**Kick-off: riderless leaning cargo tricycle**

Our cycle-sharing group wants a cargo tricycle that drives itself, empty, to a customer, who then rides it away like a normal pedal cycle with motor help. We need test vehicles for this service, two a year. In these vehicles the load space goes to the automation equipment, so no goods payload is asked. It is a middle-priced product: money may go into function and safety, not into looks.

**Ridden**
- Rider up to 100 kg.
- Motor help of 250 W continuous, up to 25 km/h, as the pedelec rules allow.
- Leans through a bend of 10 m radius at 20 km/h with nothing but tyres on the ground.
- No fault, stop command or power loss may brake, steer or lock it under a rider.

**Alone**
- At most 10 km/h.
- Climbs and holds on a short 10 % ramp.
- Turns round on a road 9 m wide.
- If power fails at 10 km/h on the level, it stands within 3 m.
- Stays upright, powered or not, against a 100 N sideways push at saddle height. If it does go over, it is caught before 25 degrees.

**Size, mass and energy**
- At most 2.3 m long and 1.4 m wide, whatever position its moving parts take.
- At most 90 kg.
- 36 V supply, to suit our chargers. Three hours at an average of 450 W.

**Surroundings and interfaces**
- Paved yards and cycle paths, outdoors, in rain.
- Carries our navigation set: a satellite antenna 156 mm across on a 5/8 inch x 11 thread, with open sky above it, and a laser scanner, stereo camera and radar that look ahead.
- Tyres, tubes, chain, brake discs and pads must be types that any cycle shop stocks.

Processes and suppliers are open.

# The design

**What the brief asks in numbers**

1. **Lean.** 20 km/h in a 10 m bend gives v²/rg = 30.9/98.1 = 0.315, a lean of 17.5°. Nothing may touch before that, yet a fall must be caught before 25°.

2. **Working masses.** I plan on 74 kg, with its centre about 0.63 m behind the front axle. That puts 42 kg on the front wheels. The rider's 1,000 N acts 1,176 mm behind the front axle on a 1,470 mm wheelbase, and adds 200 N in front.

**Two wheels in front, and who holds it up**

3. **Layout.** Two steered, leaning wheels go in front and one driven wheel behind. With two wheels behind, the pedals would need a differential, or would drive one side only and pull the machine askew. The front tyres are 20-inch (406), to leave room for lean and lock; the rear is 26-inch (559).

4. **A lock, not a lean motor.** To right the empty machine from 21°, a motor would need about 726 N × 0.5 m × sin 21° = 130 N m of roll, or 84 N m at the links. That is over five times the steering drive's rating, and it could act under a rider. A tapered bolt 60 mm above the upper pivot only holds the machine upright.
   - A 100 N push at 0.9 m gives 90 N m of roll, 58 N m at the link and 0.97 kN on the bolt.
   - The 14° taper returns 0.24 kN of that against a 500 N self-locking actuator.
   - The taper seats without play, and the bolt stays where it is when power fails.

5. **Outriggers.** At 562 mm from the middle, a caster must hang above 177 mm to clear the bend and below 262 mm to catch a fall at 25°. It hangs at 223 mm and lands at about 21°. Stretching the front track instead would not catch a machine that is free to lean.

**An axle that leans without steering itself**

6. **Links.** Two milled 6061 links, 40 × 30 mm, pivot 125 mm apart, with upright pins 222 mm from the middle. All six pivots run in bronze bushes on hardened 20 mm journals. At the middle pivot's 25 mm bore one link alone would see 310 N × 222 mm = 69 N m, or 11 MPa. The links turn 36° each way, which leans the frame 23.5°.

7. **Tie rods.** Seen from the front, each rod spans the same 222 mm as a half link, so leaning does not steer. Full lean and full lock together tilt the studs 37.6°, which calls for high-angle ball joints good for 40°.

8. **Rake.** The whole axle is raked 10° about the hubs, for 252.5 × tan 10° = 45 mm of trail.

**Steering that lets go**

9. **Torque.** Dragging the standing, unbraked front tyres sideways over their trail takes about 0.7 × 415 N × 0.045 m = 13 N m, or 11 N m at the column. The drive gives 15 N m rated and 30 peak, through a 30:1 gearbox and a 3:1 belt. At 60°/s that is 16 W from an 80 W motor.

10. **Clutch and linkage.** The clutch is fed through the lean lock's switch: open lock or no power, and the rider steers. A crossing drag link joins column and centre shaft. The encoder reads the centre shaft, so belt slip cannot deceive it. Its post stops the arm at about 36°.

**Drive and brakes**

11. **Hub motor.** 12 N m × 20.9 rad/s = 250 W at 25 km/h. The 10 % ramp needs (72 + 11) N × 0.33 m = 27 N m; the peak is 40. A closed steel plate on each dropout takes this torque. The slots open down and back at 135°, so the disc leaves between the two rear calipers and both stay on the frame.

12. **Braking alone.** An electrically applied brake is useless after a power cut, so a spring pulls a mechanical rear caliper and electricity only releases it. Estimated at 45 N m, it gives 136 N at the tyre and 1.84 m/s². An electric master cylinder in the front line does the metered braking.

13. **Braking with a rider.** Opening the lock or turning down the red release lever cuts the front cylinder's supply through a relay. Its spring then leaves the hand lever's hose open. The same lever holds the rear spring brake off. Left up, it would let a power cut brake the rider, so the rear brake is fed through the lock's switch: once the lock is open, the brake stays on until the lever is down. Turned down, the lever also cuts the lock's supply, or a false command could drive the bolt home under the rider. Turned down too soon, it would leave the bolt half drawn and the cycle unable to lean. The beeper then sounds, and the motor gives no help until the lever has been raised and the bolt is fully out.

**Frame and cabinet**

14. **Spine.** A 60 × 60 × 3 mm 6061 box tube runs low, under the cabinet. At the head tube it carries about 497 N × 0.76 m − 275 N × 0.21 m = 320 N m. Counting only the metal beside the hole, the bare tube (4.9 cm³) would see 66 MPa, and 132 MPa on a kerb that doubles the load, against roughly 110 MPa yield beside a weld. So 5 mm plates welded to its sides add 2 × 5 × 60²/6 = 6 cm³, for 29 MPa at rest and 59 MPa on the kerb. The welded-in tube helps further.

15. **Outrigger bracing.** A caster that meets an edge with 1 kN would bend an unbraced arm's root with 475 N m. A brace forward to the seat lug takes an estimated 2.6 kN instead, or 3.2 kN if the root gives no help.

16. **Cabinet.** Folded 1 mm steel, 560 × 350 × 343 mm, on four rubber mounts. Side doors reach batteries, fuses and terminals with the lid and its leads in place.

**Making two a year**

No part repays a mould.
- Frame: sawn, coped and milled 6061, with laser-cut plates and folded 5052 brackets, TIG welded. Headset seats are cut after welding.
- Links, uprights, knuckles, drag arms: milled; the links are bored, and the others' important holes reamed in jigs.
- Kingpins, journals and lock bolt: turned 42CrMo4, hardened and ground where they run.
- Plates and cabinet: laser-cut and folded.
- Encoder box and belt cover: printed in nylon powder.
- Front hubs, stub axles, centre shaft and tie rods: turned.
- Bought: rims, spokes, tyres, brakes, pedal drive, casters, motors, actuators, sensors, electronics.

**Leads**

- For now, one 36 V, 20 Ah pack feeds traction; the other feeds the 24 V and 12 V converters, so traction surges cannot reset the computer.
- Leads leave through glands, except the controller's loom, which passes a grommet into its own box on the lid. Behind the cabinet they are tied to the frame.
- The motor lead parts at a plug on the right chain stay.
- Hoses and sensor leads to the front wheels follow the links.

**Assembly**

1. Weld the frame, cut headset seats and seat-tube bore, coat.
2. Press in bushes, bearings and journals; pin the links, fit the lean lock, then the uprights and the knuckles with their wheels.
3. Fit shafts, arms and rods; set the toe by turning the tie rods, whose inner threads are left-handed.
4. Fit outriggers, then rear calipers before the rear wheel.
5. Fit pedal drive and saddle.
6. Fit the cabinet and the wired mounting plate, then steering drive and handlebar.
7. Slide the lid with its rack in from the front and lower it, connect through the doors, tie the leads, test every stop.

**Check against the brief**

The model below still lacks the changes called for here; all of them hold up its release.

- Rider 100 kg: static stress met at the spine's weak section, 29 MPa at rest and 59 MPa on a kerb that doubles the load, against roughly 110; the rear frame, kerb shocks and weld fatigue to be tested.
- 250 W, 25 km/h: met, 24.9 km/h at rated speed. The cut-off at 25 km/h, help only while pedalling and the 10 km/h limit alone are set in control; to be tested.
- Bend: met, first contact at 20.5 to 21° against 17.5°.
- No intervention under a rider: missed in one case, besides the kerb edges below; otherwise provided for by the circuits. The hub motor has no freewheel between rotor and wheel, so a short circuit in its controller or lead would make it brake the rider. A hub motor with a built-in freewheel must take its place; it cannot reverse, but the turn below needs no reversing. Every fault to be tested.
- Yards and cycle paths: missed at kerb edges. The encoder box hangs only 57 mm above the road, and a kerb edge could push it into the steering under a rider. The encoder must move to the centre shaft's upper end, where room for its magnet and a bracket clear of the centre lever have to be worked out; its post stays as the steering's stop. The release lever, turned down for riding, hangs at 80 mm, and a kerb edge could swing it up and brake the rider. It must be shortened or shielded.
- Ramp: met for a short climb, 27 of 40 N m; how long the motor bears this, at over twice its rated 12, is to be tested. Holding needs 24 N m of the estimated 45.
- Turning: met, about 7.4 m over the outer tyre (inner wheel 34°, outer 24°).
- Power-loss stop: 2.1 m plus 0.28 m for a 0.1 s delay, 2.4 m; to be tested, above all in the wet, since the rear tyre needs a grip of about 0.5. The steering runs free meanwhile, so how far it strays must be measured too.
- 100 N push: met by calculation, 90 N m against about 140 N m to tip. Caught by 23°, wherever the caster has swivelled.
- Length: met, 2.06 m with the front wheels turned. Width: met, 1.26 m with both casters swung out.
- Mass: 74 kg estimated; to be weighed.
- 36 V supply: met, by both packs; the group has yet to say whether its chargers fit the 42 V socket.
- Three hours: missed. The packs hold 1,440 Wh against 1,350, but that lasts only if neither gives more than 240 W, and sustained full motor power breaks this. Both packs must feed one supply, each through a diode. Room and cooling for the diodes have to be worked out, and fuses and leads for a pack that carries the whole 34 A peak alone; the run time with the diodes' loss, and whether traction surges then spare the computer, are to be tested.
- Rain: gaskets, glands and drains are there; the louvred vents are to be spray-tested.
- Navigation set: fitted, but the open sky is missed. Rack and handlebar block the antenna's sky up to nearly 40° behind it, and a rider blocks more. The antenna must go up on a mast over the rear wheel, higher than the handlebar and behind everything that looks ahead. The mast's hold, and a way for the antenna's three leads past steering and saddle, have to be worked out; reception to be tested.
- Cycle-shop spares: met for tyres and tubes (55-406, 50-559), chain (1/2 × 3/32 inch) and 160 mm six-bolt discs. Not shown for pads: calipers that take a commonly stocked pad have to be specified.
- Cost: not costed; parts and hours have to be priced before release.

Still open:
- The lock finds its hole only within 4.8° of link angle, about 3° of frame lean. The user must hold the machine upright to hand it back, and once fallen it cannot right itself. Whether that suits the service is a question to the group.
- The ball joints have 2.4° to spare. The tolerances of stops, links and rods have to be added up against that; if they use it up, joints with a wider angle are needed.
- The drag link's bolts, which reach down to 82 mm, could be struck by a kerb edge and steer the machine. They need a skid plate, whose height and hold have to be worked out, and then are to be tested over kerb edges.

design.py (build123d, millimetres) builds the pieces and their assembly, and ends with product, the parts list, where each made piece names the folder of its shop programs. Its other words: bodies: what moves as one, the first standing still; joins: how the copies of a body hold; joints: a tree, each at 0 in the pose drawn; stops: copies that meet at the end of a range; loops: pins that close a linkage; couples: gears, screws, belts and cables; rolls: how it runs on the floor; rocks: how it rocks; cables: drawn only; order: each copy with the way it comes from, and how far; show: about six seconds of the product at work; along: threaded on before the wire is fixed; carries: the load of its use; yearly: how many are made in a year; spec: the ratings, loads, sizes and flows of such a product; drives: what moves each axis; tools: tool points with their payload. Part 1 of 6:

FILE: design.py
"""Riderless leaning cargo tricycle. The nose points to -y; left is -x, as seen from the front."""

from collections import defaultdict, namedtuple
from contextlib import contextmanager
from functools import cache
from math import acos, asin, atan2, cos, degrees, hypot, radians, sin, tan

from build123d import *


# Wheels
FRONT_R, FRONT_TYRE_W, FRONT_BEAD_R, FRONT_SPOKES = 252.5, 55, 203, 28  # tyre 55-406
REAR_R, REAR_TYRE_W, REAR_BEAD_R, REAR_SPOKES = 330, 50, 279.5, 36  # tyre 50-559
TRACK = 676
WHEELBASE = 1470
RIM_HALF = [(-14, 5), (-3, 15.5), (5.5, 15.5), (5.5, 12.4), (4.3, 12.4), (3.8, 13), (0, 13), (0, 8), (-3.5, 4.5)]  # over the bead seat, across; with its bead hook
RIM_HOLLOW = [(-12, 4.4), (-2.4, 13.6), (-1.3, 13.6), (-1.3, 8.5), (-4.8, 5)]
NIPPLE_HOLE, VALVE_HOLE, SPOKE_HOLE, FLANGE_T = 4.4, 6.2, 2.6, 3
HUB_FLANGE, HUB_SPOKE_R, HUB_IN, HUB_OUT = 18, 29, -33, 21  # from the middle between its flanges
MOTOR_FLANGE, MOTOR_SPOKE_R, MOTOR_D = 27, 68, 124
DISC_D, DISC_T, DISC_BOLT_R = 160, 2, 22  # ISO six-bolt disc
EAR_PITCH, FRONT_EAR_RADII, REAR_EAR_RADII, EAR_LEAD = 51, (49.7, 87.3), (39.9, 78.1), 7  # IS 2000 mounts; the inner ear lies 7 degrees past the pads
FRONT_DISC_FACE, REAR_DISC_FACE = 14.3, 15.3  # IS 2000: from the face that the caliper bears on to the hub's six-bolt face
CALIPER_OUT, CALIPER_IN, HOSE_UNION = 18, 12, 11  # its body and its union, from the six-bolt face
CALIPER_SEAT = 59.5  # a mount stays within this radius under the caliper's body
FRONT_CALIPER = -30  # degrees from the top toward the rear
GUARD_R, GUARD_FROM, GUARD_TO, GUARD_STAYS = 266, -24, 96, (8, 60)
STAY_SCREWS, GUARD_STAY_W, GUARD_STAY_T, GUARD_STAY_BEND = (72, 92), 25, 3, 23.5

# Leaning axle. Its sizes hold before it is raked about the hubs
RAKE = 10  # the kingpins' caster, which gives 45 of trail
LOWER_Z, UPPER_Z = 190, 315
LINK_SPAN, LINK_L, LINK_H, LINK_T = 222, 480, 40, 30
LINK_BOLT_X, LINK_HOLES_X, SECTOR_BOLT_X = 118, (66, 84), 42
LINK_POCKET, LINK_SKIN = (58, 196), 8
JOURNAL_D, JOURNAL_SEAT, JOURNAL_FOOT, JOURNAL_PILOT, THRUST_T, RUNNING_PLAY = 20, 25, 36, 4, 2, 0.04  # all six pivots run in bronze bushes
LEAN, FRAME_LEAN = 36, 23.5  # the links turn 36 degrees while the frame leans 23.5; a caster lands at 21, and bears at 22.5 once it has swivelled
PLAY_REAR = 8  # between a link and the nose post
POST_W, POST_T, POST_LOW, POST_TOP = 40, 20, 85, 355
CAP_X, CAP_DEEP, CAP_H, CAP_SCREW_X, MAST_AHEAD = (-65, 22), 62, 26, 12, 30
CAP_BOSS_X, CAP_BOSS_H, CAP_BOSS_SCREW_X = -42, 16, -31
PEDESTAL_H, ANTENNA_D, SURVEY_PITCH = 24, 156, 2.309  # 11 threads an inch
NOSE_T, NOSE_W, NOSE_TOP = 36, 72, 412
NOSE_SCREW = (28, 146)
SECTOR_T, SECTOR_W, SECTOR_R, LOCK_R, STOP_R, STOP_D, LOCK_TRAVEL = 6, 128, 100, 60, 84, 16, 14
LOCK_D, LOCK_SEAT, LOCK_GUIDE, LOCK_HOLE, LOCK_TAPER, LOCK_TIP = 16, 20, 30, 12, 14, 5  # the bolt, its bush, and the small end of its tapered hole
LOCK_SCREWS = [(x, z) for x in (-12, 12) for z in (-30, 28)]  # about the lock bolt
CHEEK_T, REAR_CHEEK_T, PAD_W, CHEEK_SCREWS = 8, 10, 38, [(3, -22), (3, 22)]
KINGPIN_X, KINGPIN_TILT = 270, 8
KNUCKLE_TOP, KNUCKLE_LOW, KNUCKLE_T, KNUCKLE_FACE, LUG_H = 40, -50, 30, 20, 22
BUSH_FLANGE, END_PLAY, KINGPIN_D, KINGPIN_BORE, WASHER_T = 2, 0.1, 12, 8.2, 1.6
STUB_COLLAR, STUB_FLATS = 24, 21
KNUCKLE_PINS = [(0, -21), (0, 21)]  # take the brake's torque
KNUCKLE_SCREWS, KNUCKLE_PLATE_T, KNUCKLE_PLATE_BEND, SPEED_SENSOR = [(y, z) for y in (-10, 10) for z in (-17, 17)], 6, 14, (44, -12)

# Steering
STEER = 35
COLUMN_Y, CENTRE_Y = 760, 210
STEERER_D, HEADSET_D, HEADSET_T, HEAD_D, HEAD_WALL, HEAD_TOP = 28.6, 41, 7, 46, 5, 806  # 1 1/8 inch headset
HEADSET_CONE = 2.5  # the bearing lies on a 45 degree seat
STEERER_BORE, SLIP, TOP_CAP_T, COLUMN_FLAT = 23, 0.04, 5, 13.7
LEVER_KEY, KEY_H, KEY_L, KEY_DEEP, KEY_HUB = 8, 7, 32, 4, 3.3  # DIN 6885 A 8 x 7, and its ways in shaft and hub
LEVER_HUB, LEVER_HUB_H, LEVER_SLIT, LEVER_EAR, LEVER_PINCH = 48, 38, 5, 14, [(-23, z) for z in (10, 28)]
STAR_SEAT, STAR_SEAT_L = 24, 25  # reamed for the star nut
ARM_T, ARM_W, DRAG_R, COLUMN_ARM_ANGLE, CROSS_PIN = 14, 42, 72, 205, 6
ROD_Z, TRACK_ARM, CENTRE_LEVER, TRACK_BALL_X = 250, 118, 100, 252  # the inner wheel steers more, and the tie rods clear the spine at full lean and lock
RodEnd = namedtuple("RodEnd", "thread bore ball wide race head length rod rod_d")  # its rod begins at "rod" from the ball
DRAG_END = RodEnd(8, 8, 15.9, 12, 9, 24, 42, 27, 14)  # ISO 12240-4, series K size 8
BallJoint = namedtuple("BallJoint", "thread stud ball neck tilt head length rod rod_d")
TIE_END = BallJoint(14, 10, 24, 10, 40, 34, 63, 42, 20)  # all four studs stand plumb: full lean and lock together tilt them 37.6 degrees
BALL_LIFT, BALL_COLLAR, BALL_FLATS, BALL_STUD_L, BALL_STUD_HOLE = 24, 5, 17, 28, 10.2
PULLEY_TEETH, BELT_PITCH, BELT_CENTRES, MOTOR_X = (72, 24), 5, 97.5, -40  # belt 450-5MGT
BELT_W, PULLEY_W, PULLEY_HUB, PULLEY_HUB_H, OUTPUT_D, MOTOR_SEAT_T = 25, 29, 52, 20, 16, 8
BRACKET_T, BRACKET_SLIT, GEARMOTOR_SCREWS = 16, 6, [(x, y) for x in (-17, 17) for y in (-19, 19)]
COVER_H, COVER_EDGE, COVER_FLOOR, COVER_SCREWS = 38, 6, 2, [(66, -20), (66, 20)]  # round the belt
ENCODER_W, ENCODER_H, ENCODER_TOP, ENCODER_POST = 58, 34, 96, 52
ENCODER_POST_W, ENCODER_POST_T = 45, 20  # its front corners are the steering's stops
ENCODER_BOARD, ENCODER_BOSSES = (36, 36), [(x, y) for x in (-14, 14) for y in (-14, 14)]
MAGNET_D, MAGNET_T, MAGNET_SEAT, ENCODER_WALL, ENCODER_DROP = 8, 3, 1.8, 1.2, 3  # 2.7 from magnet to chip
ENCODER_LID_SCREWS, ENCODER_GLAND_Z, ENCODER_SEAL = [(x, y) for x in (-24, 24) for y in (-24, 24)], -20, (1, 0.8)  # the gasket free and squeezed
BAR_Z, BAR_W, STEM_L, GRIP_L, STEM_H = 1012, 604, 60, 118, 42
LEVERS, LEVER_PIVOT, LEVER_TIP, GRIP_D = {-1: (118, 60), 1: (176, 38)}, (10, 48), (110, 58), 32  # clamp from the middle, droop

# Frame
SPINE, SPINE_WALL, SPINE_Z, RISE = 60, 3, 150, 32
BOX_CORNER = 1  # inside radius of the box tubes
SPINE_PLATE_Y, SPINE_PLATE_T = (723, 805), 5  # beside the head tube, from behind the wings to the knee
CRANK_Z, CHAINSTAY, CRANK_L, CHAIN_X, RING_TEETH, COG_TEETH = 280, 460, 170, -52, 44, 17  # a chain of 104 links
TENSIONER_BOLT, TENSIONER_AHEAD, ROLLER_D = (-8, -36), 70, 30
SHELL_D, SHELL_W, SHELL_THREAD, SHELL_PITCH, SHELL_THREAD_L = 42, 68, 34.8, 1.058, 16  # BSA bottom bracket, 1.37 inch x 24, left-handed on the chain side
SHELL_RELIEF = 36
SEAT_TILT, SEAT_D, SEAT_WALL, SEAT_TOP, SEAT_SLIT, SADDLE_Z = 17, 35, 2.5, 790, 30, 900
SEAT_BORE, SEAT_REAMED = 31, 225  # for a 30.9 post
TOP_TUBE_D, TOP_TUBE_WALL, TOP_TUBE_LOW, TOP_TUBE_HIGH = 32, 2, 380, 650  # it rises toward the seat stays
STAY_D, STAY_WALL, STAY_LANDING, STRUT_LANDING, STAY_TOP_X, BREATHER = 20, 5, 48, 94, 28, 3
LUG_Z, LUG_T, LUG_W, LUG_TAIL_W, AERIAL_Y = 740, 10, 88, 56, 1360
TAIL_W, TAIL_CAP, CHAIN_STAY_X = 76, 6, 26  # the stays pass the tyre by 8
CARRIER_W, CARRIER_DEEP, CARRIER_H = 160, 40, 20  # over the rear axle
DROPOUT_GAP, DROPOUT_T, DROPOUT_BOSS, AXLE_SLOT, AXLE_SEAT = 135, 10, 25, 135, 2.35  # slot 10 wide, opening down and back
TORQUE_PLATE_T, TORQUE_BOLT_R, TORQUE_BOLT_ANGLE = 6, 21, 30
WING_Y, WING_L, WING_W, WING_T, WING_ROOT, WING_TIP, MOUNT_X, MOUNT_H = (415, 685), 205, 60, 3, 57, 20, 200, 30
ACTUATOR_BOLTS, BRAKE_TRAVEL, PARKING_PIVOT, PARKING_ARM, RELEASE_AT, RELEASE = (505, 595), 20, 80, 40, -35, 90
FRONT_BRAKE_BOLTS, PISTON_TRAVEL = (300, 350), 10
SLEEVE_D, SLEEVE_WALL, WING_HOLE, WING_HOLE_X = 12, 2.5, 16, 28
SPLITTER_Z = (137, 155)
TIE_W, TIE_T, HOSE_D, BOWDEN_D, MOTOR_LEAD_D, PEDAL_LEAD_D, AERIAL_LEAD_D = 4.8, 1.2, 5, 5, 7, 2.5, 4  # leads and ties behind the cabinet
HEAD_TIES, TOP_TUBE_TIES, RISE_TIES, CHAIN_STAY_TIES, LUG_TIES, STRUT_TIES = (690, 500), (130, 250, 370), (90, 200), (70, 210), (1275, 1400), (60, 170)  # along each
MOTOR_PLUG_D, MOTOR_PLUG_L, MOTOR_PLUG_AT = 14, 70, 245  # on the right chain stay

# Outriggers
ARM_SIDE, ARM_SEAT, OUTRIGGER_SPAN, CASTER_X = 20, 6, 1160, 562
ARM_Y = WHEELBASE + CARRIER_DEEP / 2 + 1.5 * ARM_SIDE  # each stay lies between the carrier and its arm
CASTER_D, CASTER_H, CASTER_TRAIL = 80, 102, 28
STAY_HEAD_X, STAY_FOOT_X, STAY_END = 69, 469, 28
BRACE_Y, BRACE_END, BRACE_LEG, BRACE_BEND = 1202, 14, 38, 80  # from the front each brace lies in line with its stay; its straight ends, and its bends

# Cabinet
CABINET_W, CABINET_FRONT, CABINET_DEEP, CABINET_H, SHEET, BEND_R = 560, 375, 350, 343, 1, 1.5
SIDE_FLANGE, TOP_FLANGE, LID_T, LID_RIM, LID_OVER = 16, 22, 1.5, 16, 5
GASKET_T, LID_GAP = 3, 2  # foam, squeezed by a third down to the spacers
LID_SCREW_X, LID_SCREW_IN = (-235, 0, 235), 13
DOOR_Z, DOOR_W, DOOR_T, DOOR_RIM, DRAIN_X = 377, 320, 2, 24, 268  # a square door in each side, and two drains
BAND_Z, BAND_H, BAND_T, BAND_RETURN = 416, 21, 2, 16
FRONT_GLANDS = [(-213, 484), (-160, 484), (-107, 484), (-213, 366), (-160, 366)]
SMALL_GLAND = (-68, 398)
REAR_GLANDS = [(-58, 335), (55, 375), (55, 335)]  # between the rider's toes
MAIN_SWITCH, CHARGE_SOCKET, RESET_BUTTON = (232, 345), (-232, 345), (-238, 500)  # in the rear panel
LID_GLANDS, LID_GROMMET = [(-136, 645), (140, 630), (192, 630), (-104, 670), (90, 680), (-138, 570)], (-70, 485)
VENTS = {"Inlet filter": (-170, 262, 120), "Fan grille": (222, 262, 76)}  # middle, width
VENT_H, VENT_T, RADIO_Z, RADIO_SCREW_X = 76, 11, 510, 16
TRAY_W, TRAY_DEEP, TRAY_T, DIN_Z = 510, 300, 6, 446
RAILS = {1: ("DIN rail", -25, 490), -1: ("Short DIN rail", 105, 330)}  # on the rear and the front panel: name, x, length
Unit = namedtuple("Unit", "w deep h feet")
UNITS = {"Battery case": Unit(246, 100, 88, (-45, 45)), "Computer": Unit(170, 120, 60, (-60, 60)), "Satellite receiver": Unit(66, 90, 28, (0,)), "Traction controller": Unit(62, 110, 38, (0,)), "Steering driver": Unit(64, 86, 30, (0,))}
ON_TRAY = [("Battery case", -126, 625), ("Battery case", 126, 625), ("Computer", -60, 482), ("Satellite receiver", -205, 492), ("Traction controller", 85, 482), ("Steering driver", 175, 495)]
RailUnit = namedtuple("RailUnit", "rail x w h deep")
ON_RAIL = {
    "Fuses 12 V": RailUnit(1, -226, 44, 60, 60),
    "Network switch": RailUnit(1, -178, 36, 100, 75),
    "Terminal block": RailUnit(1, -58, 200, 50, 42),
    "Charging fuses": RailUnit(1, 64, 36, 80, 60),
    "Auxiliary fuse": RailUnit(1, 95, 18, 80, 60),
    "Traction fuse": RailUnit(1, 118, 18, 80, 60),
    "Contactor": RailUnit(1, 160, 45, 80, 75),
    "Mode relay": RailUnit(1, 194, 18, 80, 70),
    "Fuses 24 V": RailUnit(-1, -16, 56, 60, 60),
    "Converter 12 V": RailUnit(-1, 45, 46, 90, 100),
    "Converter 24 V": RailUnit(-1, 118, 80, 110, 100),
    "Drive contactor": RailUnit(-1, 186, 36, 80, 70),
    "Safety relay": RailUnit(-1, 230, 45, 100, 100),
}
CLEAR_BOX, CLEAR_Y, CLEAR_SCREW_X = (250, 120, 65), 455, 112
BOARD_SIZE, BOARD_X, BOARD_LIFT, BOARD_HOLES = (120, 90), 42, 10, [(x, y) for x in (-55, 55) for y in (-40, 40)]
INERTIAL_AT, LOOM_PLUG, INERTIAL_PLUG = (-62, -18), (-16, 33), (-46, -18)  # the plugs lie on the board

# Rack
PROFILE, RACK_W, RACK_Y, RACK_TOP, MID_BAR_Z, RAIL_L, RAIL_SCREW_Y = 20, 346, 570, 810, 700, 220, 90
PROFILE_SLOT, PROFILE_CORE = [(10, 3), (8.2, 3), (8.2, 5.5), (6.6, 5.5), (3.9, 2.8)], 4.2  # half of a 6 slot
SENSOR_PLATE_T, SENSOR_PLATE_W, SENSOR_SCREW_X, CAMERA_Z = 3, 60, 22, 786
RECEIVER, RECEIVER_Z, POST_HOLES_Z = (108, 60, 148), 726, (672, 757)
MODEM_X, BEEPER_X = -75, 77
BAR_TIES_X, POST_TIE_Z, LID_TIES_X, LID_TIES_Y = (66, 90), {-1: 608, 1: 655}, (-268, -228), 406

# Places that follow from the sizes
SIDES = {-1: "left", 1: "right"}
RIGHT, LEFT, BACK, AHEAD, UP, DOWN = (Vector(*v) for v in ((1, 0, 0), (-1, 0, 0), (0, 1, 0), (0, -1, 0), (0, 0, 1), (0, 0, -1)))
ADD, CUT = Mode.ADD, Mode.SUBTRACT
CORE = {3: 2.5, 4: 3.3, 5: 4.2, 6: 5, 8: 6.8, 10: 8.5, 12: 10.2, 14: 12}
PITCH = {3: 0.5, 4: 0.7, 5: 0.8, 6: 1, 8: 1.25, 10: 1.5, 12: 1.75, 14: 2}


def polar(r, angle):
    """(rearward, upward) at an angle from the top toward the rear."""
    return r * sin(radians(angle)), r * cos(radians(angle))


def swung(point, angle):
    """A point turned from the top toward the rear."""
    c, s = cos(radians(angle)), sin(radians(angle))
    return point[0] * c + point[1] * s, point[1] * c - point[0] * s


def on_kingpin(along, out=0.0, x=0.0):
    """(outward, upward) of a point given along the kingpin and square to it."""
    a, b = swung((out, along), -KINGPIN_TILT)
    return a + x, b


def sideways(angle):
    return Vector(0, *polar(1, angle))


def raked(x, y, z):
    """Where a point of the leaning axle lies on the machine."""
    return (AXLE * Pos(x, y, z)).position


def caliper_ears(radii):
    """(onward, outward) from the axle; the pads lie straight outward, and the disc runs onward."""
    inner, outer = radii
    return [polar(inner, EAR_LEAD), polar(outer, EAR_LEAD + degrees(acos((inner ** 2 + outer ** 2 - EAR_PITCH ** 2) / (2 * inner * outer))))]


def by_caliper(corners, angle):
    """The same as (rearward, upward), for a caliper at that angle."""
    return [(*swung((-x, y), angle), *r) for x, y, *r in corners]


AXLE = Pos(0, 0, FRONT_R) * Rot(-RAKE, 0, 0) * Pos(0, 0, -FRONT_R)
FRONT_EARS, REAR_EARS = caliper_ears(FRONT_EAR_RADII), caliper_ears(REAR_EAR_RADII)
TORQUE_BOLTS = [polar(s * TORQUE_BOLT_R, TORQUE_BOLT_ANGLE) for s in SIDES]
RIM_BED, RIM_WELL = -RIM_HOLLOW[0][0], -RIM_HALF[-1][0]
LINK_RISE = (UPPER_Z - LOWER_Z) / 2
NOSE_Y, CLEVIS = LINK_T / 2 + PLAY_REAR, LINK_T / 2 + BUSH_FLANGE + END_PLAY
POST_Y, NOSE_REAR = -CLEVIS - THRUST_T, NOSE_Y + NOSE_T
CAP_AT = raked(0, POST_Y - POST_T / 2, POST_TOP)
SPINE_Y, SPINE_LOW, SPINE_TOP = NOSE_REAR / cos(radians(RAKE)) - (FRONT_R - SPINE_Z) * tan(radians(RAKE)), SPINE_Z - SPINE / 2, SPINE_Z + SPINE / 2
LUG_UP, LUG_DOWN = KNUCKLE_TOP + BUSH_FLANGE + END_PLAY, KNUCKLE_LOW - BUSH_FLANGE - END_PLAY
PLATE_X, WHEEL_X = KINGPIN_X + KNUCKLE_FACE, TRACK / 2
HUB_DISH = PLATE_X + KNUCKLE_PLATE_T + FRONT_DISC_FACE - HUB_IN - WHEEL_X  # a front hub lies so far outboard of its rim
MOTOR_DISC_FACE = DROPOUT_GAP / 2 - REAR_DISC_FACE
REAR_CALIPER, PARKING_CALIPER = AXLE_SLOT - 90, AXLE_SLOT + 90  # the disc leaves between them, along the slot
TRACK_BALL_Z = (AXLE.inverse() * Pos(0, CENTRE_Y - CENTRE_LEVER, ROD_Z)).position.Z
SHAFT_D = STEERER_D - SLIP
HEAD_LOW, RACE_PROUD, CENTRE_LEVER_Z = SPINE_LOW - 4, 2, ROD_Z - BALL_LIFT - ARM_T
SHELL_TOP = CENTRE_LEVER_Z - RACE_PROUD
DRAG_ARM_Z = HEAD_LOW - RACE_PROUD - ARM_T
COLUMN_LOW, STEM_Z, PULLEY_Z = DRAG_ARM_Z - 2, BAR_Z - STEM_H / 2, HEAD_TOP + RACE_PROUD
MOTOR_AT = Vector(MOTOR_X, COLUMN_Y - (BELT_CENTRES ** 2 - MOTOR_X ** 2) ** 0.5, HEAD_TOP - 4 - BRACKET_T)
GEARMOTOR_Z = MOTOR_AT.Z + BRACKET_T - MOTOR_SEAT_T
CRANK, REAR_AXLE = Vector(0, WHEELBASE - CHAINSTAY, CRANK_Z), Vector(0, WHEELBASE, REAR_R)
RISE_WAY, RISE_UP, SEAT_WAY = sideways(90 - RISE), sideways(-RISE), sideways(SEAT_TILT)
KNEE, TAIL = CRANK - RISE_WAY * ((CRANK_Z - SPINE_Z) / RISE_WAY.Z), CRANK + RISE_WAY * 32
SEAT_FOOT = CRANK + RISE_UP * (SPINE / 2)
CHAIN_STAY_TOP, SEAT_STAY_TOP = TAIL + RISE_WAY * TAIL_CAP + RIGHT * CHAIN_STAY_X, Vector(STAY_TOP_X, WHEELBASE - 302, LUG_Z)
CHAIN_STAY_ANGLE, SEAT_STAY_ANGLE = (degrees(atan2(p.Y - WHEELBASE, p.Z - REAR_R)) for p in (CHAIN_STAY_TOP, SEAT_STAY_TOP))
ARM_ROOT_X, ARM_Z = DROPOUT_GAP / 2 + DROPOUT_BOSS - ARM_SEAT, REAR_R + 5
CABINET_LOW, CABINET_Y = SPINE_TOP + MOUNT_H, CABINET_FRONT + CABINET_DEEP / 2
CABINET_TOP, CABINET_REAR = CABINET_LOW + CABINET_H, CABINET_FRONT + CABINET_DEEP
LID_TOP, TRAY_TOP = CABINET_TOP + LID_GAP + LID_T, CABINET_LOW + SHEET + TRAY_T
RACK_X, POST_FOOT = (RACK_W - PROFILE) / 2, LID_TOP + PROFILE
MOUNTS = [(x, y - CABINET_Y) for x in (-MOUNT_X, MOUNT_X) for y in WING_Y]
LID_SCREWS = [(x, s * (CABINET_DEEP / 2 - LID_SCREW_IN)) for x in LID_SCREW_X for s in SIDES]
DOOR_SCREWS = [(a * (DOOR_W - DOOR_RIM) / 2, b * (DOOR_W - DOOR_RIM) / 2) for a in (-1, 0, 1) for b in (-1, 0, 1) if a or b]
RAIL_SCREWS = {wall: [x + s * (length / 2 - 9) for s in SIDES] for wall, (_, x, length) in RAILS.items()}


def on_seat_tube(z):
    return SEAT_FOOT + SEAT_WAY * ((z - SEAT_FOOT.Z) / SEAT_WAY.Z)


def place(at, z=UP, x=None):
    return Location(Plane(origin=at, z_dir=z, x_dir=x))


def facing(at, side=1):
    """A piece drawn in its XY plane stands across the machine, its x outward on that side."""
    return place(at, AHEAD * side, RIGHT * side)


def lengthwise(at, side=1):
    """A piece drawn in its XY plane stands along the machine, its z outward on that side."""
    return place(at, RIGHT * side, BACK * side)


# Features, used inside BuildPart

def block(x0, x1, y0, y1, z0, z1, r=0, mode=ADD):
    plate([(x0, y0, r), (x1, y0, r), (x1, y1, r), (x0, y1, r)], z0, z1, mode)


def slab(w, deep, z0, z1, r=0, at=(0, 0), mode=ADD):
    block(at[0] - w / 2, at[0] + w / 2, at[1] - deep / 2, at[1] + deep / 2, z0, z1, r, mode)


def outline(corners, plane):
    """A face through corners (x, y) or (x, y, radius)."""
    with BuildSketch(plane) as sketch:
        Polygon(*[c[:2] for c in corners])
        for x, y, r in (c for c in corners if len(c) > 2 and c[2]):
            fillet(sketch.vertices().sort_by_distance((x, y, 0))[0], r)
    return sketch.sketch


def plate(corners, z0, z1, mode=ADD, plane=Plane.XY):
    extrude(outline(corners, plane.offset(z0)), amount=z1 - z0, dir=plane.z_dir, mode=mode)


def turned(profile, mode=ADD):
    """Revolves corners (radius, z) about z."""
    revolve(outline(profile, Plane.XZ), Axis.Z, mode=mode)


def discs(d, z0, z1, spots=((0, 0),), mode=ADD, plane=Plane.XY):
    with BuildSketch(plane.offset(min(z0, z1))) as sketch:
        with Locations(*spots):
            Circle(d / 2)
    extrude(sketch.sketch, amount=abs(z1 - z0), dir=plane.z_dir, mode=mode)


def holes(d, z0, z1, spots=((0, 0),), plane=Plane.XY):
    discs(d, z0, z1, spots, CUT, plane)


def rod(d, start, end, mode=ADD):
    way = Vector(end) - Vector(start)
    discs(d, 0, way.length, mode=mode, plane=Plane(origin=start, z_dir=way))


def blind_thread(d, mouth, way, deep):
    """A tapped hole, with its core drilled three pitches deeper."""
    mouth = Vector(mouth)
    rod(d, mouth, mouth + way * deep, CUT)
    rod(CORE[d], mouth, mouth + way * (deep + 3 * PITCH[d]), CUT)


def hexagon(flats, z0, z1, mode=ADD, at=(0, 0)):
    plate([(at[0] + x, at[1] + y) for x, y in ring(flats / 3 ** 0.5, 6)], z0, z1, mode)


def ring(r, count, first=0.0):
    return [(r * cos(radians(first + 360 * k / count)), r * sin(radians(first + 360 * k / count))) for k in range(count)]


def sleeve(outside, bore, z0, z1, edge=0.0):
    a, b = bore / 2, outside / 2
    turned([(a, z0), (b - edge, z0), (b, z0 + edge), (b, z1 - edge), (b - edge, z1), (a, z1)] if edge else [(a, z0), (b, z0), (b, z1), (a, z1)])


def folded(path, t, r, z0, z1, plane):
    """Sheet along a path of right angles that all turn left; the path is its outside."""
    ways = [(Vector(b) - Vector(a)).normalized() for a, b in zip(path, path[1:])]
    lefts = [Vector(-w.Y, w.X) * t for w in ways]
    inside = [Vector(p) + (lefts[k - 1] if k else Vector()) + (lefts[k] if k < len(lefts) else Vector()) for k, p in enumerate(path)]
    bent = [0 < k < len(path) - 1 for k in range(len(path))]
    plate([(*p, b * (r + t)) for p, b in zip(path, bent)] + [(p.X, p.Y, b * r) for p, b in zip(inside, bent)][::-1], z0, z1, plane=plane)


ALONG_X = Plane.YZ  # sketch (y, z), extruded along x
ALONG_Y = Plane.XZ  # sketch (x, z), extruded along -y

# Sawn members lie along their own x; each end is (mitre, bevel)
Member = namedtuple("Member", "place length start end")


def member(a, b, face_a, face_b):
    """The tube from a to b, whose ends lie in planes with these normals."""
    x = (b - a).normalized()
    y = next(n - x * n.dot(x) for n in (face_a, face_b, UP) if n.cross(x).length > 1e-6).normalized()
    cuts = [tuple(round(degrees(atan2(-n.dot(v) / n.dot(x), 1)), 3) for v in (y, x.cross(y))) for n in (face_a, face_b)]
    return Member(place(a, x.cross(y), x), (b - a).length, *cuts)


def saw_ends(m):
    for x, (mitre, bevel), keep in ((0, m.start, Keep.TOP), (m.length, m.end, Keep.BOTTOM)):
        split(bisect_by=Plane(origin=(x, 0, 0), z_dir=(1, -tan(radians(mitre)), -tan(radians(bevel)))), keep=keep)


def box_tube(side, wall, x0, x1):
    for half, r, mode in ((side / 2, BOX_CORNER + wall, ADD), (side / 2 - wall, BOX_CORNER, CUT)):
        plate([(a * half, b * half, r) for a, b in ((-1, -1), (1, -1), (1, 1), (-1, 1))], x0, x1, mode, ALONG_X)


def round_tube(d, wall, x0, x1):
    discs(d, x0, x1, plane=ALONG_X)
    holes(d - 2 * wall, x0, x1, plane=ALONG_X)


def rear_stay(top, face, angle, side, landing=STAY_LANDING):
    foot = REAR_AXLE + sideways(angle) * landing + RIGHT * (side * (DROPOUT_GAP + DROPOUT_BOSS) / 2)
    return member(Vector(side * top.X, top.Y, top.Z), foot, face, sideways(angle))


SPINE_TUBE = member(Vector(0, SPINE_Y, SPINE_Z), KNEE, sideways(90 + RAKE), BACK + RISE_WAY)
RISE_TUBE = member(KNEE, TAIL, BACK + RISE_WAY, RISE_WAY)
SEAT_TUBE = member(SEAT_FOOT, on_seat_tube(SEAT_TOP), RISE_UP, SEAT_WAY)
CHAIN_STAYS = {s: rear_stay(CHAIN_STAY_TOP, RISE_WAY, CHAIN_STAY_ANGLE, s) for s in SIDES}
SEAT_STAYS = {s: rear_stay(SEAT_STAY_TOP, UP, SEAT_STAY_ANGLE, s) for s in SIDES}
STRUTS = {s: rear_stay(Vector(STAY_TOP_X, WHEELBASE, LUG_Z), UP, 0, s, STRUT_LANDING) for s in SIDES}
TOP_TUBE_AT = Vector(0, COLUMN_Y, TOP_TUBE_LOW)
TOP_TUBE_RUN = on_seat_tube(TOP_TUBE_HIGH) - TOP_TUBE_AT
TOP_TUBE_TILT = TOP_TUBE_RUN.get_angle(UP)
STAY_BOLTS = {s: (Vector(s * STAY_HEAD_X, ARM_Y - ARM_SIDE, LUG_Z + CARRIER_H / 2), Vector(s * STAY_FOOT_X, ARM_Y - ARM_SIDE, ARM_Z)) for s in SIDES}


def outrigger_stay(head, foot):
    way = (foot - head).normalized()
    return member(head - way * STAY_END, foot - way * (ARM_SIDE / 2 / way.Z), way, UP)


OUTRIGGER_STAYS = {s: outrigger_stay(*STAY_BOLTS[s]) for s in SIDES}
BRACE_BOLTS = {s: (Vector(s * STAY_HEAD_X, BRACE_Y + (CARRIER_DEEP + ARM_SIDE) / 2, LUG_Z + LUG_T + CARRIER_H / 2), STAY_BOLTS[s][1] + AHEAD * ARM_SIDE) for s in SIDES}
BRACE_SPAN = BRACE_BOLTS[1][1] - BRACE_BOLTS[1][0]
BRACE_RUN, BRACE_SET = hypot(BRACE_SPAN.X, BRACE_SPAN.Z), BRACE_SPAN.Y
BRACE_ANGLE = degrees(atan2(BRACE_SET, BRACE_RUN - 2 * BRACE_LEG))
DRAG_FRONT = Vector(DRAG_R, CENTRE_Y, DRAG_ARM_Z - WASHER_T - DRAG_END.wide / 2)
DRAG_REAR = Vector(DRAG_R * cos(radians(COLUMN_ARM_ANGLE)), COLUMN_Y + DRAG_R * sin(radians(COLUMN_ARM_ANGLE)), DRAG_FRONT.Z)
INNER_BALL_X = TRACK_BALL_X - LINK_SPAN  # from the front a tie rod spans a half link, so leaning does not steer
TIE_BALLS = {s: (Vector(s * INNER_BALL_X, CENTRE_Y - CENTRE_LEVER, ROD_Z), raked(s * TRACK_BALL_X, TRACK_ARM, TRACK_BALL_Z)) for s in SIDES}
DRAG_LINK_L, TIE_ROD_L = (DRAG_REAR - DRAG_FRONT).length - 2 * DRAG_END.rod, (TIE_BALLS[1][1] - TIE_BALLS[1][0]).length - 2 * TIE_END.rod


def beside(tube, d, angle):
    """A lead (diameter, x, y) that lies on a round tube, at an angle from its top toward the right."""
    return d, *polar((tube + d) / 2, angle)


def rounded(w, h, r):
    return [(2 * r, a * (w / 2 - r), b * (h / 2 - r)) for a in SIDES for b in SIDES]


def stations(start, way, distances):
    """Sections of a member, with x to the right and z back toward its start."""
    return [place(start + way * k, -way, RIGHT - way * way.X) for k in distances]


def along_stay(m, distances):
    return stations(m.place.position, m.place.x_axis.direction, distances)


Tie = namedtuple("Tie", "at member leads")  # the member's section and the leads are circles
TIES = {
    "Head tube tie": Tie(stations(Vector(0, COLUMN_Y, 0), DOWN, [-z for z in HEAD_TIES]), [(HEAD_D, 0, 0)], {"rear hose": beside(HEAD_D, HOSE_D, 6), "aerial": beside(HEAD_D, AERIAL_LEAD_D, -5), "front hose": beside(HEAD_D, HOSE_D, 90)}),
    "Top tube tie": Tie(stations(TOP_TUBE_AT, TOP_TUBE_RUN.normalized(), TOP_TUBE_TIES), [(TOP_TUBE_D, 0, 0)], {"rear hose": beside(TOP_TUBE_D, HOSE_D, 8), "aerial": beside(TOP_TUBE_D, AERIAL_LEAD_D, -7)}),
    "Lug tie": Tie(stations(UP * (LUG_Z + LUG_T / 2), BACK, LUG_TIES), rounded(LUG_TAIL_W + 1, LUG_T, 0.5), {"rear hose": (HOSE_D, HOSE_D, -(LUG_T + HOSE_D) / 2), "aerial": (AERIAL_LEAD_D, 0, -(LUG_T + AERIAL_LEAD_D) / 2)}),
    "Strut tie": Tie(along_stay(STRUTS[1], STRUT_TIES), [(STAY_D, 0, 0)], {"rear hose": beside(STAY_D, HOSE_D, 90)}),
    "Rise tube tie": Tie(stations(KNEE, RISE_WAY, RISE_TIES), rounded(SPINE, SPINE, BOX_CORNER + SPINE_WALL), {"motor": (MOTOR_LEAD_D, 24, (SPINE + MOTOR_LEAD_D) / 2), "pedal": (PEDAL_LEAD_D, (SPINE + PEDAL_LEAD_D) / 2, 0), "bowden": (BOWDEN_D, 24, -(SPINE + BOWDEN_D) / 2)}),
    "Chain stay tie": Tie(along_stay(CHAIN_STAYS[1], CHAIN_STAY_TIES), [(STAY_D, 0, 0)], {"motor": beside(STAY_D, MOTOR_LEAD_D, 0), "bowden": beside(STAY_D, BOWDEN_D, 180)}),
    "Plug tie": Tie(along_stay(CHAIN_STAYS[1], [MOTOR_PLUG_AT + MOTOR_PLUG_L / 4]), [(STAY_D, 0, 0)], {"plug": beside(STAY_D, MOTOR_PLUG_D, 0)}),
}
MOTOR_PLUG = along_stay(CHAIN_STAYS[1], [MOTOR_PLUG_AT])[0] * Pos(0, (STAY_D + MOTOR_PLUG_D) / 2, 0)


# Frame: 6061 tube, TIG welded

@cache
def make_spine():
    with BuildPart() as part:
        box_tube(SPINE, SPINE_WALL, -SPINE, SPINE_TUBE.length + SPINE)
        saw_ends(SPINE_TUBE)
        holes(HEAD_D + 0.25, -SPINE, SPINE, [(y - SPINE_Y, 0) for y in (CENTRE_Y, COLUMN_Y)], ALONG_Y)
        holes(SLEEVE_D + 0.1, -SPINE, SPINE, [(y - SPINE_Y, 0) for y in ACTUATOR_BOLTS])
        holes(SLEEVE_D + 0.1, -SPINE, SPINE, [(y - SPINE_Y, 0) for y in FRONT_BRAKE_BOLTS], ALONG_Y)
    return part.part


@cache
def make_bolt_sleeve():
    with BuildPart() as part:  # keeps the actuators' bolts from crushing the spine
        sleeve(SLEEVE_D, SLEEVE_D - 2 * SLEEVE_WALL, 0, SPINE)
    return part.part


@cache
def make_spine_plate():
    """Makes up for the head tube's hole in the spine. It laps over the knee, whose weld is ground flush under it."""
    with BuildPart() as part:
        slab(SPINE_PLATE_Y[1] - SPINE_PLATE_Y[0], SPINE, 0, SPINE_PLATE_T, 4)
    return part.part


@cache
def make_rise_tube():
    with BuildPart() as part:
        box_tube(SPINE, SPINE_WALL, -SPINE, RISE_TUBE.length + SPINE)
        saw_ends(RISE_TUBE)
        holes(SHELL_D + 0.25, -SPINE, SPINE, [((CRANK - KNEE).length, 0)])
    return part.part


@cache
def make_tail_cap():
    with BuildPart() as part:
        slab(TAIL_W, SPINE, 0, TAIL_CAP, BOX_CORNER + SPINE_WALL)
        holes(6, 0, TAIL_CAP, [(s * (CHAIN_STAY_X - 2), 0) for s in SIDES])  # vents
    return part.part


@cache
def make_nose_post():
    """Carries both lean pivots, the lock and the stop. Its y is the height over the ground."""
    with BuildPart() as part:
        half = [(NOSE_W / 2, SPINE_LOW + 2, 3), (NOSE_W / 2, SPINE_TOP + 18, 6), (POST_W / 2, SPINE_TOP + 50, 20), (POST_W / 2, NOSE_TOP, 4)]
        plate(half + [(-x, y, r) for x, y, r in half[::-1]], 0, NOSE_T)
        pivots = [(0, LOWER_Z), (0, UPPER_Z)]
        holes(JOURNAL_D, NOSE_T - JOURNAL_PILOT - 0.5, NOSE_T, pivots)
        holes(12, NOSE_T - 9, NOSE_T, pivots)
        for x, y in pivots:
            blind_thread(10, (x, y, NOSE_T - 9), DOWN, 17.5)
        holes(LOCK_SEAT, 0, NOSE_T, [(0, UPPER_Z + LOCK_R)])
        for x, y in ((0, UPPER_Z + STOP_R), NOSE_SCREW):
            blind_thread(8, (x, y, NOSE_T), DOWN, 14)
        for x, y in LOCK_SCREWS:
            blind_thread(5, (x, UPPER_Z + LOCK_R + y, 0), UP, 10)
        for y in SPLITTER_Z:
            blind_thread(5, (-NOSE_W / 2, y, NOSE_T / 2), RIGHT, 12)
    return part.part


def head_tube(length):
    with BuildPart() as part:
        seat, bore = HEADSET_D / 2, HEAD_D / 2 - HEAD_WALL
        end = [(bore, HEADSET_T), (seat, HEADSET_T - HEADSET_CONE), (seat, 0.5), (seat + 0.5, 0), (HEAD_D / 2, 0)]
        turned(end + [(r, length - z) for r, z in end[::-1]])
    return part.part


@cache
def make_head_tube():
    return head_tube(HEAD_TOP - HEAD_LOW)


@cache
def make_centre_shell():
    return head_tube(SHELL_TOP - HEAD_LOW)


@cache
def make_crank_shell():
    """The chain side, at -z, has the left-handed thread."""
    with BuildPart() as part:
        sleeve(SHELL_D, SHELL_THREAD, -SHELL_W / 2, SHELL_W / 2)
        holes(SHELL_RELIEF, SHELL_THREAD_L - SHELL_W / 2, SHELL_W / 2 - SHELL_THREAD_L)
    return part.part


@cache
def make_seat_tube():
    with BuildPart() as part:
        round_tube(SEAT_D, SEAT_WALL, -SPINE, SEAT_TUBE.length + 1)
        saw_ends(SEAT_TUBE)
        holes(SEAT_BORE, SEAT_TUBE.length - SEAT_REAMED, SEAT_TUBE.length, plane=ALONG_X)
        plate([(SEAT_TUBE.length + 5, -2), (SEAT_TUBE.length + 5, 2), (SEAT_TUBE.length - SEAT_SLIT, 2, 1.9), (SEAT_TUBE.length - SEAT_SLIT, -2, 1.9)], 0, SEAT_D, CUT, ALONG_Y)
    return part.part


@cache
def make_top_tube():
    """Coped to the head tube at x = 0 and to the seat tube at its far end."""
    with BuildPart() as part:
        round_tube(TOP_TUBE_D, TOP_TUBE_WALL, 0, TOP_TUBE_RUN.length)
        for d, x, angle in ((HEAD_D, 0, TOP_TUBE_TILT), (SEAT_D, TOP_TUBE_RUN.length, TOP_TUBE_TILT - SEAT_TILT)):
            half = Vector(cos(radians(angle)), 0, sin(radians(angle))) * 2 * SPINE
            rod(d, RIGHT * x - half, RIGHT * x + half, CUT)
        holes(BREATHER, -TOP_TUBE_D, 0, [(SPINE, 0)])
    return part.part


def stay(m):
    with BuildPart() as part:
        round_tube(STAY_D, STAY_WALL, -STAY_D, m.length + STAY_D)
        saw_ends(m)
        holes(BREATHER, 0, STAY_D, [(m.length - STAY_D, 0)])
    return part.part


@cache
def make_left_chain_stay():
    return stay(CHAIN_STAYS[-1])


@cache
def make_right_chain_stay():
    return stay(CHAIN_STAYS[1])


@cache
def make_left_seat_stay():
    return stay(SEAT_STAYS[-1])


@cache
def make_right_seat_stay():
    return stay(SEAT_STAYS[1])


@cache
def make_carrier_strut():
    return stay(STRUTS[1])


@cache
def make_carrier():
    """Takes the heads of the outrigger stays, or of their braces, on its rear face."""
    with BuildPart() as part:
        slab(CARRIER_W, CARRIER_DEEP, 0, CARRIER_H)
        for s in SIDES:
            blind_thread(8, (s * STAY_HEAD_X, CARRIER_DEEP / 2, CARRIER_H / 2), AHEAD, 18)
    return part.part


@cache
def make_seat_lug():
    """Takes the seat stays, the front carrier and the aerial, and its tail steadies the rear carrier. Its y is the machine's."""
    with BuildPart() as part:
        y = on_seat_tube(LUG_Z + LUG_T / 2).Y
        half = [(27, y - 30, 18), (LUG_W / 2, SEAT_STAY_TOP.Y - 18, 10), (LUG_W / 2, BRACE_Y + 28, 10), (LUG_TAIL_W / 2, BRACE_Y + 58, 20), (LUG_TAIL_W / 2, WHEELBASE - CARRIER_DEEP / 2, 0)]
        plate(half + [(-x, y, r) for x, y, r in half[::-1]], 0, LUG_T)
        slab(SEAT_D + 0.2, (SEAT_D + 0.2) / SEAT_WAY.Z + LUG_T * tan(radians(SEAT_TILT)), 0, LUG_T, SEAT_D / 2, (0, y), CUT)
        holes(10, 0, LUG_T, [(0, AERIAL_Y)])
    return part.part


def ear_lobe(ears):
    """Corners of a mount round its outer ear, in the way that the disc runs; the caliper's body lies beside it."""
    x, y = ears[1]
    return [(26, CALIPER_SEAT, 6), (x - 2, y + 14, 8), (x + 13, y - 2, 8)]


def dropout(calipers):
    """x runs rearward from the axle, z outward from the inner face."""
    chain, seat, (arm_x, arm_y) = CHAIN_STAY_ANGLE, SEAT_STAY_ANGLE, (ARM_Y - WHEELBASE, ARM_Z - REAR_R)
    landings = [(*swung((-14, STAY_LANDING), chain), 2), swung((STAY_LANDING * tan(radians((seat - chain) / 2)), STAY_LANDING), chain), (*swung((20, STAY_LANDING), seat), 9)]
    landings += [(swung((20, STAY_LANDING), seat)[0], STRUT_LANDING, 2), (13, STRUT_LANDING, 2)]
    slot = [(*swung(p[:2], AXLE_SLOT), p[2]) for p in ((-5.1, 40, 3), (-5.1, -AXLE_SEAT - 5.1, 5.099), (5.1, -AXLE_SEAT - 5.1, 5.099), (5.1, 34, 3))]
    rear, heel = arm_x + 16, (*swung((-24, STAY_LANDING), chain), 8)
    slope = tan(radians(REAR_CALIPER))
    shoulder, notch = ((x, CALIPER_SEAT / cos(radians(REAR_CALIPER)) - x * slope, r) for x, r in ((13, 6), (rear, 2)))  # under the service caliper
    low = by_caliper(ear_lobe(REAR_EARS)[::-1], PARKING_CALIPER) if calipers else [(-6, -52, 12)]
    with BuildPart() as part:
        plate([*landings[1:], shoulder, notch, (rear, arm_y - 25, 5), *slot, *low, heel], 0, DROPOUT_T)
        inner = [(13, 34, 10), (*polar(28, (seat + chain) / 2), 10), (*swung((-14, 24), chain), 3)]
        plate(landings + inner, DROPOUT_T, DROPOUT_BOSS)
        corner = (rear - (arm_y + 18 - notch[1]) / slope, arm_y + 18, 2)
        plate([(arm_x - 10, arm_y + 18, 2), corner, notch, (rear, arm_y - 18, 2), (arm_x - 10, arm_y - 18, 2)], DROPOUT_T, DROPOUT_BOSS)
        block(arm_x - 12, arm_x + 20, arm_y - ARM_SIDE / 2 - 0.1, arm_y + ARM_SIDE / 2 + 0.1, DROPOUT_BOSS - ARM_SEAT, DROPOUT_BOSS, mode=CUT)
        holes(9, 0, DROPOUT_BOSS, [(arm_x, arm_y)])
        holes(6, 0, DROPOUT_T, TORQUE_BOLTS)
        holes(6.6, 0, DROPOUT_BOSS, by_caliper(REAR_EARS, REAR_CALIPER) + by_caliper(REAR_EARS, PARKING_CALIPER) if calipers else [TENSIONER_BOLT])
    return part.part


@cache
def make_right_dropout():
    return dropout(True)


@cache
def make_left_dropout():
    return mirror(dropout(False), Plane.XY)


@cache
def make_torque_plate():
    """Bolted to a dropout, its closed eye keeps the axle in the slot and takes the motor's torque.."""
    with BuildPart() as part:
        plate([(*swung((a * 13, b * (TORQUE_BOLT_R + 8)), TORQUE_BOLT_ANGLE), 12) for a, b in ((-1, -1), (1, -1), (1, 1), (-1, 1))], 0, TORQUE_PLATE_T)
        with BuildSketch() as eye:
            Circle(6.15)
            Rectangle(10.2, 14, rotation=-AXLE_SLOT, mode=Mode.INTERSECT)
        extrude(eye.sketch, amount=TORQUE_PLATE_T, mode=CUT)
        holes(6.6, 0, TORQUE_PLATE_T, TORQUE_BOLTS)
    return part.part


@cache
def make_wing():
    """A tapered channel under the cabinet, drawn lying on its back."""
    with BuildPart() as part:
        folded([(-WING_W / 2, WING_ROOT), (-WING_W / 2, 0), (WING_W / 2, 0), (WING_W / 2, WING_ROOT)], WING_T, 4, 0, WING_L, ALONG_X)
        plate([(0, WING_ROOT), (WING_L, WING_TIP), (WING_L, WING_ROOT)], -WING_W, WING_W, CUT, ALONG_Y)
        holes(9, 0, WING_T, [(MOUNT_X - SPINE / 2, 0)])
        holes(WING_HOLE, -WING_W, WING_W, [(WING_HOLE_X, SPINE / 2)], ALONG_Y)  # cable way
    return part.part


@cache
def make_encoder_post():
    """Carries the encoder, and stops the steering at 36 degrees each way."""
    with BuildPart() as part:
        slab(ENCODER_POST_W, ENCODER_POST_T, 0, SPINE_LOW - ENCODER_TOP)
        for x in (-10, 10):
            blind_thread(5, (x, 0, 0), UP, 10)
    return part.part

# Leaning axle

def link(upper):
    """z runs from the rear face to the front face."""
    seat = [(JOURNAL_SEAT / 2 + 0.5, 0), (JOURNAL_SEAT / 2, 0.5)]
    with BuildPart() as part:
        slab(LINK_L + 4, LINK_H, 0, LINK_T, LINK_H / 2 - 0.5)
        for s in SIDES:
            slab(LINK_POCKET[1] - LINK_POCKET[0], LINK_H - 10, 0, LINK_T - LINK_SKIN, 9, (s * sum(LINK_POCKET) / 2, 0), CUT)
        for x in (-LINK_SPAN, 0, LINK_SPAN):
            corners = [(0, 0), *seat, *[(r, LINK_T - z) for r, z in seat[::-1]], (0, LINK_T)]
            revolve(outline([(x + r, z) for r, z in corners], Plane.XZ), Axis((x, 0, 0), UP), mode=CUT)
        holes(8, 0, LINK_T, [(s * LINK_BOLT_X, 0) for s in SIDES])
        if upper:
            for s in SIDES:
                blind_thread(8, (s * SECTOR_BOLT_X, 0, 0), UP, 16)
        else:
            holes(9, 0, LINK_T, [(s * x, 0) for s in SIDES for x in LINK_HOLES_X])
    return part.part


@cache
def make_upper_link():
    return link(True)


@cache
def make_lower_link():
    return link(False)


def spacer(outside, bore, length):
    with BuildPart() as part:
        sleeve(outside, bore, 0, length)
    return part.part


@cache
def make_stop_sleeve():
    return spacer(12, 8.2, PLAY_REAR)


@cache
def make_thrust_washer():
    return spacer(32, JOURNAL_D + 0.25, THRUST_T)


UPRIGHT_JOURNAL_BORE = 12.1
JOURNAL_R, JOURNAL_COLLAR, JOURNAL_L, PILOT_R = (JOURNAL_D - RUNNING_PLAY) / 2, NOSE_Y - CLEVIS, NOSE_Y - POST_Y, JOURNAL_D / 2 + 0.02
JOURNAL = [(6.05, -JOURNAL_PILOT), (PILOT_R - 0.5, -JOURNAL_PILOT), (PILOT_R, 0.5 - JOURNAL_PILOT), (PILOT_R, 0), (JOURNAL_FOOT / 2, 0), (JOURNAL_FOOT / 2, JOURNAL_COLLAR), (JOURNAL_R + 0.6, JOURNAL_COLLAR), (JOURNAL_R, JOURNAL_COLLAR + 0.6), (JOURNAL_R, JOURNAL_L - 0.5), (JOURNAL_R - 0.5, JOURNAL_L), (6.05, JOURNAL_L)]


@cache
def make_lean_journal():
    """Pressed into the nose post and clamped by the centre pin."""
    with BuildPart() as part:
        turned(JOURNAL)
    return part.part


@cache
def make_upright_journal():
    """Clamped between the cheeks of an upright."""
    with BuildPart() as part:
        sleeve(2 * JOURNAL_R, UPRIGHT_JOURNAL_BORE, 0, 2 * CLEVIS, 0.5)
    return part.part


@cache
def make_front_post():
    """Its y is the height over the ground; its top is sawn level."""
    top, level = Vector(0, POST_TOP, POST_T / 2), sideways(90 - RAKE)
    with BuildPart() as part:
        block(-POST_W / 2, POST_W / 2, POST_LOW, POST_TOP + POST_T, 0, POST_T)
        split(bisect_by=Plane(origin=top, z_dir=level), keep=Keep.BOTTOM)
        holes(12, 0, POST_T, [(0, LOWER_Z), (0, UPPER_Z)])
        for s in SIDES:
            blind_thread(6, top + RIGHT * (s * CAP_SCREW_X), -level, 14)
    return part.part


@cache
def make_post_cap():
    """Its origin is the middle of the front post's top."""
    screws, rear, top = [(s * CAP_SCREW_X, 0) for s in SIDES], POST_T / 2, CAP_H + CAP_BOSS_H
    with BuildPart() as part:
        block(*CAP_X, rear - CAP_DEEP, rear, 0, CAP_H, 3)
        block(CAP_BOSS_X, CAP_X[1], rear - CAP_DEEP, rear, CAP_H, top, 3)
        holes(6.6, 0, top, screws)
        holes(11, CAP_H - 7, top, screws)
        blind_thread(10, (0, -MAST_AHEAD, top), DOWN, 19)
        blind_thread(6, (CAP_BOSS_SCREW_X, rear - CAP_DEEP, CAP_H + CAP_BOSS_H / 2), BACK, 14)
    return part.part


PEDESTAL = [(0, -16), (4, -16), (5, -15), (5, -3), (3.8, -3), (3.8, 0), (16, 0), (16, 5), (22, 9), (22, PEDESTAL_H), (6.4, PEDESTAL_H), (6.4, PEDESTAL_H + 4), (7.94, PEDESTAL_H + 4), (7.94, PEDESTAL_H + 14.5), (6.4, PEDESTAL_H + 16), (0, PEDESTAL_H + 16)]


@cache
def make_antenna_pedestal():
    """M10 below, the survey thread 5/8 inch x 11 above."""
    with BuildPart() as part:
        turned(PEDESTAL)
    return part.part


LOCK_MOUTH = LOCK_HOLE + 2 * SECTOR_T * tan(radians(LOCK_TAPER))
LOCK_FACE, LOCK_TAIL, LOCK_BOLT_R = LINK_T / 2 - NOSE_REAR, NOSE_Y + LOCK_GUIDE - NOSE_REAR, (LOCK_D - RUNNING_PLAY) / 2
LOCK_BOLT = [(0, LOCK_FACE - LOCK_TIP), (LOCK_TIP / 2, LOCK_FACE - LOCK_TIP), (LOCK_HOLE / 2, LOCK_FACE), (LOCK_BOLT_R, LOCK_FACE + (LOCK_BOLT_R - LOCK_HOLE / 2) / tan(radians(LOCK_TAPER))), (LOCK_BOLT_R, LOCK_TAIL - 0.5), (LOCK_BOLT_R - 0.5, LOCK_TAIL), (0, LOCK_TAIL)]


@cache
def make_lock_bolt():
    """z points back from the nose post. Its point finds the hole from 4.8 degrees off, and its taper seats without play and lets go under load.."""
    with BuildPart() as part:
        turned(LOCK_BOLT)
        blind_thread(8, (0, 0, LOCK_TAIL), DOWN, 14)
    return part.part


@cache
def make_lock_sector():
    with BuildPart() as part:
        discs(2 * SECTOR_R, 0, SECTOR_T)
        slab(SECTOR_W, 2 * SECTOR_R, 0, SECTOR_T, 8, (0, SECTOR_R - 16), Mode.INTERSECT)
        with BuildSketch():
            with BuildLine(mode=Mode.PRIVATE) as arc:
                CenterArc((0, 0), STOP_R, 90 - LEAN + 0.3, 2 * LEAN - 0.6)
            SlotArc(arc.line.edge(), STOP_D + 0.8)
        extrude(amount=SECTOR_T, mode=CUT)
        slab(JOURNAL_FOOT + 2, 2 * JOURNAL_FOOT + 2, 0, SECTOR_T, JOURNAL_FOOT / 2, (0, -JOURNAL_FOOT / 2), CUT)
        with Locations((0, LOCK_R, SECTOR_T / 2)):
            Cone(LOCK_MOUTH / 2, LOCK_HOLE / 2, SECTOR_T, mode=CUT)
        holes(8.4, 0, SECTOR_T, [(s * SECTOR_BOLT_X, 0) for s in SIDES])
    return part.part


PAD_TOP, PAD_LOW, PAD_X = LINK_RISE + LINK_H / 2, LINK_RISE - LINK_H / 2, PAD_W / 2
PIVOTS = [(0, -LINK_RISE), (0, LINK_RISE)]
